We make farm and veterinary hand tools, and our dealers want hand sheep shears for smallholders and show stock.
They will be used to take off fleece and soiled wool and to trim animals, by one person who holds the sheep with the other hand.

1. Volume: 10,000 shears a year.
2. One hand works them. The hand only closes them; they open again unaided.
3. Cutting edge at least 125 mm long. Tips open at least 50 mm.
4. Closing on nothing takes no more than 30 N at the middle of the grip.
5. Span over the grips: at most 55 mm shut and 90 mm open. At the hardest squeeze, at least 20 mm stays free between the grips for gloved fingers.
6. A full squeeze of 400 N, with nothing between the blades, leaves no lasting bend.
7. Life: 500,000 strokes.
8. Mass at most 400 g. Shut, they fit a carton 340 mm long and 105 mm wide inside.
9. They work outdoors in wet, greasy, gritty fleece, and are wiped and oiled afterwards. No working joint may clog with wool or grit.
10. The user can resharpen them with a hand stone.
11. They are easy to see when dropped in straw or grass.
12. They travel shut, with the edges held together, and are released without tools.
13. Our shop presses, welds, hardens and grinds. Simple press tools are justified at this volume, but we have no drop hammer. Two bench fitters can adjust each pair by hand.

## Design

**What the hand and the fleece ask for**

Two load cases matter. The everyday one is the empty stroke: under 30 N, half a million times, with the tips opening 50 mm. The rare one is a 400 N squeeze with nothing to cut. It must end on a solid stop, not on the fingers. Grease and grit count against any sliding joint apart from the blades themselves.

**No pivot, and two loops rather than one**

Pivoted scissors give good leverage, but they need a joint that wool and grit can enter, and a separate return spring. I let the handle strip bend instead, so that it is both hinge and spring.

A single bow joining the two grips is the simplest form. In strip 1.5 mm thick and 92 mm across, it gives each half 46 × π / 2 = 72 mm of strip to bend. Opening each half by 6.5° then costs about 30 N before friction, which leaves nothing of the 30 N allowed. Thinner strip would cure that, but both blades would still hang on one piece. Their heels have to stay crossed when open, so each blade would cover part of the other's inner face while that face is ground.

So each half gets its own loop, 46 mm across, and the two are bolted together at the rear. About 103 mm of strip now bends in each half. At a mean lever of 81 mm, 21 N turns it by 21 × 81 × 103 / (200,000 × 7.9) = 0.11 rad, or a little over 6°. The stress is 21 × 100 / 10.5 = 200 MPa. The loops lie side by side, 92 mm over all, inside the carton's width.

**Where the hand sits**

The bending averages out to a turning point about 290 mm behind the tips. The middle of the grip is 205 mm behind them, so the tips move 290 / 85 = 3.4 times as far as the hand. Of each 100 N squeezed beyond the spring force, 58 N reaches the heel and 29 N the tips. Thick wool therefore belongs near the heel.

**Blade and handle as two pieces**

The blade lies in the cutting plane, while the spring strip must stand across it. One blank for both would need a quarter twist and a single thickness. At the blade's 2 mm, the loop would need (2 / 1.5)³ = 2.4 times the force, about 50 N. I therefore weld a blade from 2 mm stock to a handle of 1.5 × 28 mm strip. Both are 420 stainless steel, which hardens, resists wet fleece when oiled, and welds to itself.

**A grip that doesn't bend**

Flat strip in the hand would flex and cut into the palm. Pressed into a channel about 20 mm wide and 10 mm deep, the same strip is some 45 times as stiff. A solid 20 × 10 mm bar would fill the hand as well, but would add about 160 g to the pair and break the 400 g limit.

Toward the blade the channel closes into a nose 41 mm long and 2.3 mm thick, which lies along the blade's back. The channel is pressed cold, with an inner radius of 6.5 mm. The nose is folded flat on itself, too tight for cold strip, so it is closed at about 1,100 °C between plain jaws and cooled slowly.

**Heels that stay crossed, ears that stop the stroke**

If the heels parted on opening, the edges could land on each other. Opening lifts each heel by about 17 mm, so I set the heel 22 mm past the centreline. About 10 mm of overlap remains, and the blade is about 55 mm wide there.

Behind the heel a notch leads to an ear. Left flat, the two ears would share only 0.4 mm of thickness and could slide past each other. Turned 8° toward the other blade, they share about 1.5 mm and meet edge to edge. The notch keeps each heel clear of the other blade's ear. In a full squeeze each ear carries about 378 × 85 / 134 = 240 N.

**Keeping the edges pressed together**

Without a pivot, only the handles press the blades together. Each handle is blanked with a 2° set across the cutting plane, which alone would carry the heel 5 mm and the tip 10 mm through the other blade. Two M4 bolts, 15 mm apart across the strip, hold that set; one bolt would let the halves swivel. In 4.1 mm holes, with bolts of a full 4 mm, the tabs can still swivel by 2 × 0.1 / 15 rad, or 0.8°, so the set has to be clearly larger. The rest twists the loops. But an M4 thread may measure only 3.84 mm, which allows 2 × 0.26 / 15 rad, or 2.0°. That takes up half of the 4° that the two handles' sets make together, and lowers the pressure. With 0.8° of play I estimate 5 N at the heel and 3.5 N at the tip, to be gauged on every pair. A 1 mm camber in each blade keeps the contact at the crossing point.

**Making the halves**

- Handle: stamped from annealed strip with its holes and cross-set, then the loop is rolled and the channel pressed. The holes stay more than 4 mm from edges and bends. Burrs come off, since they start fatigue cracks.
- Blade: stamped with the ear turned in the die. The notch and the flat for the tie have 2.5 mm root radii, so the quench doesn't crack them.
- Each half is preheated, TIG welded, then oil quenched and tempered to 50 HRC. Welding afterwards would soften the hardened steel. Curved plates hold the blade in the quench, remove the weld's pull and leave the camber.
- Grinding comes last. It takes 0.2 mm off the inner face, leaving 1.8 mm, and cuts one 48° bevel, 2.4 mm wide, on the outer face where a hand stone reaches it.

**Bought parts and colour**

ISO 4017 M4 × 12 bolts and ISO 10511 self-locking nuts, both stainless, sit inside the loops, where a spanner reaches them. A 2.5 × 100 mm nylon cable tie, seated on a flat in each blade's back, holds the tips shut in transit and pulls off forwards. Red paint, 60 microns thick, makes the shears easy to find. It goes on after bolting, so that no paint lies between the tabs to creep and loosen the joint. The sliding faces and bevels are masked, and drying at 80 °C spares the nuts' nylon inserts.

**Order of assembly**

1. Weld, harden and grind each half.
2. Lay the halves inner face to inner face and clamp the tabs flush.
3. Fit the bolts and nuts, unclamp so that the edge pressure takes up the play, and tighten to 2.5 N m.
4. Gauge the opening and edge pressure, correct them by bending the loops by hand, and test the cut on wool.
5. Mask, paint and oil; then squeeze shut, but with 1.5 mm left between the ears, and fit the tie round the flats.

**Check against the brief**

- Volume, 10,000 a year: not shown. Simple press tools suffice, with no drop hammer, but the minutes per pair for welding, grinding and fitting must be added up, and a painter found, as your shop lists no painting.
- One-handed, opens unaided: **missed** as it stands. One hand closes them and they open by themselves, but there is no opening stop. If the shears are pulled open or let fly, the heels can part and must be crossed again by hand. That can cut fingers, so a short strap between the grips' fronts, ahead of the fingers, must stop the bows first. There, 120 mm from the turning point, they can spread 10 × 120 / 147 = 8 mm further before the heels part; at the necks it would be 3 mm, which a strap's slack and stretch could use up. Its length, and whether it folds clear of fingers and ears, has to be tested by letting the shears fly.
- Edge 125 mm: met, 142 mm between the rounded corners.
- Opening 50 mm: met, about 60 mm. Friction may hold the tips up to 5 mm short after a slow release.
- Closing force 30 N: met by calculation, about 25 N at the stop with friction.
- Grip span 55 mm shut, 90 mm open: **missed**. It is 48 mm at the neck but 70 mm at the front, and about 57 to 97 mm open. The grips rise to meet the blades' backs. Lower backs would bring the weld lap down onto the ear's crease. So the backs and the grips' fronts must come down by (70 − 54) / 2 = 8 mm a side, which leaves 1 mm for paint and bending, with a narrower nose that clears the crease. Its weld and the finger room must then be worked out again.
- Finger room 20 mm: met, about 29 mm as the ears meet and an estimated 24 mm at 400 N.
- 400 N squeeze: to be tested. I estimate 480 MPa in the loop, well below the yield of this steel at 50 HRC. Above roughly 330 N the grips lever about the ears and the tips come uncrossed, after the cut is done. The ears are small stops and will wear a flat; how much further the grips then close must be measured in the life test.
- 500,000 strokes: to be tested; the loop sees about 210 MPa at each empty stroke.
- Mass 400 g: met, about 330 g.
- Carton 340 × 105 mm: met, 306 × 92 mm.
- Wet, gritty fleece: met as to clogging, as there is no pivot. The bare faces will rust if they aren't oiled.
- Resharpening: met; the bevel is open along its whole length.
- Visibility: met by the red paint.
- Shut in transit: met by calculation at rest, but not against knocks; to be tested in the carton. The backs slope about 16° where the tie goes. On the slope, friction would have to reach tan 16° = 0.29, more than nylon gives on an oiled blade. So each back has a flat for the tie, parallel to the centreline and up to 1.3 mm deep, and nothing drives it forwards. The spring presses each back against it with 21 × 81 / 265 = 6 N. Even at a friction of 0.1 it takes 2 × 6 × 0.1 = 1.2 N to push it off, about 400 times its own weight. A squeeze takes up the 1.5 mm left between the ears and slackens the tie by 1.5 × 265 / 134 = 3 mm, though, so a hard knock on the bows could still free it. A card spacer between the grips must prevent that squeeze; it isn't in the model yet. It comes off by hand.
- Hand adjustment: not shown. At 50 HRC the loops yield near 1,400 MPa, or 1,400 × 10.5 = 14,700 N mm. Bent as a whole, each would first spring 14,700 × 103 / (200,000 × 7.9) = 0.96 rad, or 55°. The fitters need a bending iron that works on a short length, yet to be designed and tried.

I have yet to put the strap, the lower grips and the card spacer into the model that follows. All three hold up its release: the strap guards against cuts, and the brief demands the lower grips and edges that stay together in transit.

design.py (build123d, millimetres) builds the pieces and their assembly, and ends with product, the parts list, where each made piece names the folder of its shop programs. Its other words: bodies: what moves as one, the first standing still; joins: how the copies of a body hold; joints: a tree, each at 0 in the pose drawn; after: joints that move first; loose: taken away before the rest moves; flexible: thin and springy; stops: copies that meet at the end of a range; order: each copy with the way it comes from, and how far; show: about six seconds of the product at work; stands: false if it is held, hung or bolted down; in_place: wound, tied or threaded where it sits; limbs: a latch, tab or flap that bends as part of its piece; yearly: how many are made in a year; spec: the ratings, loads, sizes and flows of such a product.

FILE: design.py
"""Double-bow hand sheep shears: two like halves, each a blade welded to a sprung handle, bolted tab to tab."""
from math import cos, degrees, pi, radians, sin, tan

from build123d import *


# Handle: one strip, followed along its outer face from the tab to the nose
STRIP_T, STRIP_W = 1.5, 28
TAB_X, TAB, TAB_CORNER = 267, 21, 1.5  # from the tips to the tab, its length, the radius of its corners
ROOT_R, ROOT_ANGLE = 16, 65  # the tighter start of the loop
LINK = 2  # a flat between the two bends of the loop
LOOP_R, LOOP_ANGLE = 24.5, 161
RAMP = 17
NECK_R, NECK_ANGLE = 8, 55
GRIP, GRIP_R, GRIP_FLARE = 65, 8, 62  # the channel's length, its round back, the slope of its sides
RUN_OUT, RUN_IN = 1, 10  # the channel fades out over so much of the ramp and of the grip
TAPER, PINCH_R, PINCH_ANGLE = 6, 80, 16  # and closes over so much of the grip and this bend
NOSE, NOSE_TIP_W, NOSE_CORNER = 41, 24, 2  # the strip, folded double, narrows to the nose's end
NOSE_T, SEAM = 2.3, 0.1  # the fold is shut and flattened at forging heat; a line is left where its two leaves meet
TACK, TACK_W, TACK_TOE = 3, 4, 0.5  # the weld that blends the fold's end into the blade's back is drawn on the handle
# The handles are drawn as they sit, bolted and shut; free, each is sprung two ways
OPEN = 6.5  # let go, each loop springs out so many degrees: the tips stand 61 apart and the heels still overlap by 10.5
# Each handle leaves its tab at an angle across the cutting plane, which would carry its heel 5 and its tip 10 through the other blade.
# The bolts' play takes up 0.8 degrees; the rest twists the loop, and presses the edges together with 5 N at the heel and 3.5 N at the tip
CROSS_SET = 2  # degrees

# Blade, from its tip; the sliding face lies on z = 0
BLADE_STOCK, FACE_GRIND = 2, 0.2
BLADE_T = BLADE_STOCK - FACE_GRIND
EDGE_TIP, EDGE_HEEL = (0, -2), (143, -22)
BACK_TIP, BACK_KNEE, BACK_HEEL = (0, 3.5), (62, 23), (158, 34.5)
BACK_R, TIP_R, CORNER_R, NOTCH_R, EAR_R = 600, 3, 1, 2.5, 2
BEVEL = 48
FACE_END = 147  # the ground face ends here
EAR_SLANT = 17
EAR_GAP = 1.5  # left between the ears as tied; a squeeze takes it up, and crosses the tips by 7
CREASE_AT, CREASE_ANGLE = (148, 2), 55  # the ear's corner is turned down along this line, so that the ears meet as a stop
EAR_BEND, EAR_BEND_R = 8, 3
CAMBER = 1  # ahead of the nose each blade curves so far into the other, so the edges touch where they cross; drawn flat
HRC = 50  # each half is hardened as one, after welding

# ISO 4017 M4 x 12 bolts and ISO 10511 M4 self-locking nuts
BOLT_D, BOLT_L = 4, 12
HOLE_D = 4.1  # close, so that the bolts bear on the holes and hold the cross-set without friction
HEX_AF, HEX_CHAMFER = 7, 0.6
NUT_H, NUT_HEX_H, COLLAR_D, COLLAR_R, INSERT_D, INSERT_SUNK = 5, 3.2, 6.6, 0.7, 5, 0.3
BOLT_HEAD = 2.8  # hexagon heads in the far loop
BOLT_AT, BOLT_PITCH = 14, 15
HOLES = [(BOLT_AT, BOLT_PITCH / 2), (BOLT_AT, -BOLT_PITCH / 2)]

# Cable tie 2.5 x 100: in transit it holds the shears shut, seated on a flat in each blade's back
TIE_X, TIE_W, TIE_T, TIE_OFF = 25, 2.5, 1, 45
TIE_HEAD_W, TIE_HEAD_L, TIE_HEAD_H = 4.7, 5, 3.6
TIE_NECK, TIE_RIBS, TIE_RIB_PITCH, TIE_RIB = 10, 5, 1.5, 0.4
SEAT_Y, SEAT_END = 10.3, 27.5  # the flat lies along the shears, so that the tie isn't driven forwards off the sloping back

MID = STRIP_W / 2  # height of the cutting plane

EAR_Y = EAR_GAP / 2 + EAR_R * (1 - 1 / cos(radians(EAR_SLANT)) - tan(radians(EAR_SLANT)))  # the ear's corner before it is rounded
NOTCH_Y = EAR_Y + (BACK_HEEL[0] - EDGE_HEEL[0]) * tan(radians(EAR_SLANT))
NOTCH, EAR = (EDGE_HEEL[0], NOTCH_Y, NOTCH_R), (BACK_HEEL[0], EAR_Y, EAR_R)
BLADE_CORNERS = [(*BACK_TIP, TIP_R), (*EDGE_TIP, CORNER_R), (*EDGE_HEEL, CORNER_R), NOTCH, EAR, (*BACK_HEEL, CORNER_R), (*BACK_KNEE, BACK_R)]
CREASE = Vector(1, 0).rotate(Axis.Z, CREASE_ANGLE)

with BuildLine():  # the handle's outer face, seen from above
    tab = Line((0, 0), (TAB, 0))
    root = JernArc(tab @ 1, tab % 1, ROOT_R, ROOT_ANGLE)
    link = PolarLine(root @ 1, LINK, direction=root % 1)
    loop = JernArc(link @ 1, link % 1, LOOP_R, LOOP_ANGLE)
    ramp = PolarLine(loop @ 1, RAMP - RUN_OUT, direction=loop % 1)
    run_out = PolarLine(ramp @ 1, RUN_OUT, direction=ramp % 1)
    neck = JernArc(run_out @ 1, run_out % 1, NECK_R, -NECK_ANGLE)
    run_in = PolarLine(neck @ 1, RUN_IN, direction=neck % 1)
    grip = PolarLine(run_in @ 1, GRIP - RUN_IN - TAPER, direction=run_in % 1)
    taper = PolarLine(grip @ 1, TAPER, direction=grip % 1)
    pinch = JernArc(taper @ 1, taper % 1, PINCH_R, PINCH_ANGLE)
    nose = PolarLine(pinch @ 1, NOSE, direction=pinch % 1)

# Sections of the strip: half the length of the round back, slope of the sides, width unrolled, lift off the cutting plane, wall
CROWN = (GRIP_R - STRIP_T / 2) * radians(GRIP_FLARE)
FOLD, LIFT = NOSE_T * pi / 8, BLADE_T + NOSE_T / 2
FLAT, CHANNEL = (CROWN, 0, STRIP_W, 0, STRIP_T), (CROWN, GRIP_FLARE, STRIP_W, 0, STRIP_T)
FOLDED, FOLDED_TIP = (FOLD, 90, STRIP_W, LIFT, NOSE_T / 2), (FOLD, 90, NOSE_TIP_W, LIFT, NOSE_T / 2)
# The pressed stretches: path, first and last section, number of sections, how late the change comes
PRESSED = [
    (Wire([run_out, neck, run_in]), FLAT, CHANNEL, 13, 1),
    (grip, CHANNEL, CHANNEL, 2, 1),
    (Wire([taper, pinch]), CHANNEL, FOLDED, 19, 1.5),
    (nose, FOLDED, FOLDED_TIP, 2, 1),
]


def stations(path, first, last, count, late):
    """Planes across the path (x across the strip, y out of its back), each with its section, eased from first to last."""
    for i in range(count):
        u = i / (count - 1)
        ease = (1 - cos(pi * u**late)) / 2
        yield Plane(path @ u, x_dir=(0, 0, 1), z_dir=path % u), [a + (b - a) * ease for a, b in zip(first, last)]


def skin(shape, inside=False):
    """A section's three edges on its outer or inner face: side, round back, side."""
    crown, flare, width, lift, wall = shape
    slope, side, depth = radians(flare), width / 2 - crown, wall if inside else 0
    x, y = crown, -depth
    if flare:
        r = max(crown / slope + wall / 2 - depth, SEAM / 2)
        x, y = r * sin(slope), r * (cos(slope) - 1) - depth
    rim_x, rim_y = x + side * cos(slope), y - side * sin(slope)
    left, right = (lift - x, y), (lift + x, y)
    back = Edge.make_three_point_arc(left, (lift, -depth), right) if flare else Edge.make_line(left, right)
    return [Edge.make_line((lift - rim_x, rim_y), left), back, Edge.make_line(right, (lift + rim_x, rim_y))]


def rim(outer, inner):
    """The strip's edge: trimmed along and across the press stroke, with the corner rounded off."""
    corner = Vector(outer.X, inner.Y) * 0.9 + (outer + inner) * 0.05
    return Edge.make_bezier(outer, corner, inner, weights=[1, 5, 1])


def strip_face(shape, shut):
    outer, inner = skin(shape), skin(shape, inside=True)
    hollow = [Edge.make_line(inner[2] @ 1, inner[0] @ 0)] if shut else reversed(inner)
    return Face(Wire([*outer, rim(outer[2] @ 1, inner[2] @ 1), *hollow, rim(outer[0] @ 0, inner[0] @ 0)]))


def make_handle():
    with BuildPart() as handle:
        with BuildSketch(Plane.YZ):  # tab and spring loop
            Rectangle(STRIP_T, STRIP_W, align=(Align.MIN, Align.CENTER))
        sweep(path=Wire([tab, root, link, loop, ramp]))
        fillet(handle.faces().sort_by_distance((-1, STRIP_T / 2))[0].edges().filter_by(Axis.Y), TAB_CORNER)
        with BuildSketch(Plane.XZ):
            with Locations(*HOLES):
                Circle(HOLE_D / 2)
        extrude(amount=-STRIP_T, mode=Mode.SUBTRACT)
        for path, *sections in PRESSED:  # neck, grip, pinch and nose
            loft([plane * strip_face(shape, shut=path is nose) for plane, shape in stations(path, *sections)])
        with BuildSketch(Plane(nose @ 1, x_dir=-(nose % 1), z_dir=(0, 0, 1))):  # the nose's rounded corner
            with Locations((NOSE_CORNER, (skin(FOLDED_TIP)[0] @ 0).Y + NOSE_CORNER)):
                Rectangle(2 * NOSE_CORNER, 2 * NOSE_CORNER, align=Align.MAX)
                Circle(NOSE_CORNER, mode=Mode.SUBTRACT)
        extrude(amount=MID, mode=Mode.SUBTRACT)
        with BuildSketch(Plane(nose @ 1, x_dir=nose % 1, z_dir=(nose % 1).cross(Vector(0, 0, 1))).offset(-NOSE_T / 4)):  # the blend at its end
            Polygon((-TACK, BLADE_T), (TACK, BLADE_T), (TACK, BLADE_T + TACK_TOE), (0, BLADE_T + NOSE_T), align=None)
        extrude(amount=-TACK_W)
    return handle.part


def make_blade():
    reach = BACK_HEEL[0]
    edge = Axis((0, 0, 0), Vector(EDGE_HEEL) - Vector(EDGE_TIP))
    with BuildPart() as blade:
        with BuildSketch(Plane((*CREASE_AT, -FACE_GRIND), x_dir=CREASE.rotate(Axis.Z, 90), z_dir=CREASE)):  # the bent ear
            with BuildLine():
                FilletPolyline((reach, 0), (0, 0), (-reach, -reach * tan(radians(EAR_BEND))), radius=EAR_BEND_R)
                offset(amount=BLADE_STOCK, side=Side.RIGHT)
            make_face()
        extrude(amount=reach, both=True)
        split(bisect_by=Plane.YZ.offset(FACE_END))
        Box(FACE_END, reach, BLADE_T, align=(Align.MIN, Align.CENTER, Align.MIN))  # the ground plate
        with BuildSketch() as outline:
            Polygon(*[(x, y) for x, y, _ in BLADE_CORNERS], align=None)
            for x, y, r in BLADE_CORNERS:
                fillet(outline.vertices().sort_by_distance((x, y))[0], r)
            # The tie's flat, with a ramp behind it that doesn't catch wool
            Polygon((0, SEAT_Y), (SEAT_END, SEAT_Y), (SEAT_END + SEAT_Y, 2 * SEAT_Y), (0, 2 * SEAT_Y), align=None, mode=Mode.SUBTRACT)
            fillet(outline.vertices().sort_by_distance((SEAT_END, SEAT_Y))[0], NOTCH_R)
        extrude(amount=2 * BLADE_STOCK, both=True, mode=Mode.INTERSECT)
        split(bisect_by=Plane(EDGE_TIP, z_dir=Vector(0, 0, 1).rotate(edge, BEVEL)), keep=Keep.BOTTOM)  # the cutting bevel
    return blade.part


def hexagon(height):
    with BuildPart(mode=Mode.PRIVATE) as head:
        Cylinder(HEX_AF / 2 + HEX_CHAMFER, height, align=(Align.CENTER, Align.CENTER, Align.MIN))
        chamfer(head.edges().filter_by(GeomType.CIRCLE), HEX_CHAMFER)
        with BuildSketch():
            RegularPolygon(HEX_AF / 2, 6, major_radius=False)
        extrude(amount=height, mode=Mode.INTERSECT)
    return head.part


def make_bolt():
    with BuildPart() as bolt:
        Cylinder(BOLT_D / 2, BOLT_L, align=(Align.CENTER, Align.CENTER, Align.MAX))
        chamfer(bolt.edges().sort_by(Axis.Z)[0], HEX_CHAMFER)
        add(hexagon(BOLT_HEAD))
    return bolt.part


def make_nut():
    with BuildPart() as nut:
        add(hexagon(NUT_HEX_H))
        with BuildSketch(Plane.XY.offset(NUT_HEX_H)):  # the collar, rolled over its nylon insert
            Circle(COLLAR_D / 2)
        extrude(amount=NUT_H - NUT_HEX_H)
        fillet(nut.edges().sort_by(Axis.Z)[-1], COLLAR_R)
        with Locations((0, 0, NUT_H)):
            CounterBoreHole(BOLT_D / 2, INSERT_D / 2, INSERT_SUNK)
    return nut.part


def make_transit_tie(blade):
    """Drawn round both shut blades; its tail is cut off at the head."""
    held = section(blade, Plane.YZ.offset(TIE_X + TIE_W / 2)).bounding_box()
    back, top = held.max.Y, BLADE_T + TIE_T
    half = [(back, 0), (back, BLADE_T), (held.min.Y + BLADE_T / tan(radians(BEVEL)), BLADE_T)]
    with BuildPart() as tie:
        with BuildSketch(Plane.YZ):  # strap
            bundle = Polygon(*half, *[(-y, -z) for y, z in half], align=None)
            offset(amount=TIE_T)
            add(bundle, mode=Mode.SUBTRACT)
        extrude(amount=TIE_W / 2, both=True)
        with BuildSketch(Plane.XY.offset(top)):  # it widens toward the head
            Polygon((TIE_HEAD_W / 2, back + TIE_T), (-TIE_HEAD_W / 2, back + TIE_T), (-TIE_W / 2, back - TIE_NECK), (TIE_W / 2, back - TIE_NECK), align=None)
        extrude(amount=-TIE_T)
        with Locations((0, back - TIE_NECK / 2, top)), GridLocations(0, TIE_RIB_PITCH, 1, TIE_RIBS):
            Box(TIE_W - TIE_RIB, TIE_RIB, TIE_RIB, mode=Mode.SUBTRACT)
        with BuildSketch(Plane.XZ.offset(-back - TIE_RIB)):  # head
            with Locations((0, top - TIE_HEAD_L / 2)):
                RectangleRounded(TIE_HEAD_W, TIE_HEAD_L, TIE_T / 2)
                Rectangle(TIE_W, TIE_T, mode=Mode.SUBTRACT)
        extrude(amount=TIE_RIB - TIE_HEAD_H)
    return tie.part


if __name__ == "__main__":
    handle, blade, bolt, nut = make_handle(), make_blade(), make_bolt(), make_nut()
    bolt_places = [(TAB_X + x, MID + z) for x, z in HOLES]
    assembly = Compound(children=[
        Location((TAB_X, 0, MID)) * handle,  # Handle-1
        Location((TAB_X, 0, MID), (180, 0, 0)) * handle,  # Handle-2
        Location((0, 0, MID)) * blade,  # Blade-1
        Location((0, 0, MID), (180, 0, 0)) * blade,  # Blade-2
        *[Location((x, STRIP_T, z), (-90, 0, 0)) * bolt for x, z in bolt_places],  # Bolt
        *[Location((x, -STRIP_T, z), (90, 0, 0)) * nut for x, z in bolt_places],  # Nut
        Location((TIE_X, 0, MID)) * make_transit_tie(blade),  # Transit tie-1
    ])

RED = "#f01414 paint"
BOWS = [("upper bow", 1, 1), ("lower bow", 2, -1)]  # name, half, side
FLEX = loop.arc_center + (0, LOOP_R - STRIP_T / 2)
SHUT = -degrees(EAR_GAP / (TAB_X + FLEX.X - EAR[0] + EAR_R))  # the ears meet when the two bows have turned so far between them

product = {
    "name": "Double-bow hand sheep shears",
    "yearly": 10000,
    "pieces": {
        "Handle": {"folder": "handle", "material": "stainless steel 420", "finish": RED},
        "Blade": {"folder": "blade", "material": "stainless steel 420", "finish": RED},
        # Bolts and nuts are bought bare, and take the paint that is sprayed on the bolted shears
        "Bolt": {"bought": "ISO4017 M4x12", "material": "stainless steel 304", "finish": RED},
        "Nut": {"bought": "ISO10511 M4", "material": "stainless steel 304", "finish": RED},
        "Transit tie": {"bought": "cable tie 2.5 x 100, nylon, 80 N", "material": "pa66", "finish": "clear", "grams": 0.3, "flexible": True},
    },
    "bodies": {"shears": ["Handle-1", "Handle-2", "Blade-1", "Blade-2"], "tie": ["Transit tie-1"]},
    "joins": [["Blade-1", "Handle-1", "weld"], ["Blade-2", "Handle-2", "weld"]],  # TIG along the nose's edges and end; the long beads aren't drawn
    "joints": [{"name": "untie", "type": "slide", "on": "shears", "moves": "tie", "at": [TIE_X, 0, MID], "axis": [-1, 0, 0], "range": [0, TIE_OFF], "loose": True}],
    "limbs": [{"name": bow, "of": f"Handle-{half}", "with": [f"Blade-{half}"], "box": [[-TAB_X, ROOT_R / 2, -STRIP_W], [FLEX.X, 2 * LOOP_R, STRIP_W]],
               "at": [TAB_X + FLEX.X, side * FLEX.Y, MID], "axis": [0, 0, -side], "range": [SHUT, OPEN], "after": {"untie": TIE_OFF}} for bow, half, side in BOWS],
    "stops": [{"joint": bow, "at": SHUT, "between": ["Blade-1", "Blade-2"]} for bow, _, _ in BOWS],  # ear on ear
    "order": [
        {"group": "lower half", "steps": [{"put": ["Handle-2"]}, {"put": ["Blade-2"], "from": [0, 0, 1], "travel": 20}]},
        {"group": "upper half", "steps": [{"put": ["Handle-1"]}, {"put": ["Blade-1"], "from": [0, 0, -1], "travel": 20}]},
        {"put": ["@lower half"]},  # each half is hardened and ground by now, and still bare
        {"put": ["@upper half"], "from": [0, 1, 0], "travel": 50},
        {"put": ["Bolt-1", "Bolt-2"], "path": [[0, 14, 0], [0, 0, 30]]},  # the tabs are clamped flush, which twists the loops
        {"put": ["Nut-1", "Nut-2"], "path": [[0, -12, 0], [0, 0, 30]]},  # unclamped, the edges' pressure takes up the holes' play; then 2.5 N m
        # The bows are bent by hand to the gauged opening and edge pressure. Then the shears are masked and painted whole
        {"put": ["Transit tie-1"], "in_place": "tied"},
    ],
    "show": [{"move": {"untie": TIE_OFF}, "seconds": 1},
             *[{"move": {"upper bow": angle, "lower bow": angle}, "seconds": 0.8} for angle in (OPEN, SHUT / 2) * 3]],
    "stands": False,  # held in the hand
    "spec": {"size": [305, None, None], "grams": 330, "use": "held, outdoor",
             "loads": [{"joint": bow, "newtons": 400} for bow, _, _ in BOWS]},  # a hand's full squeeze, ear on ear
}
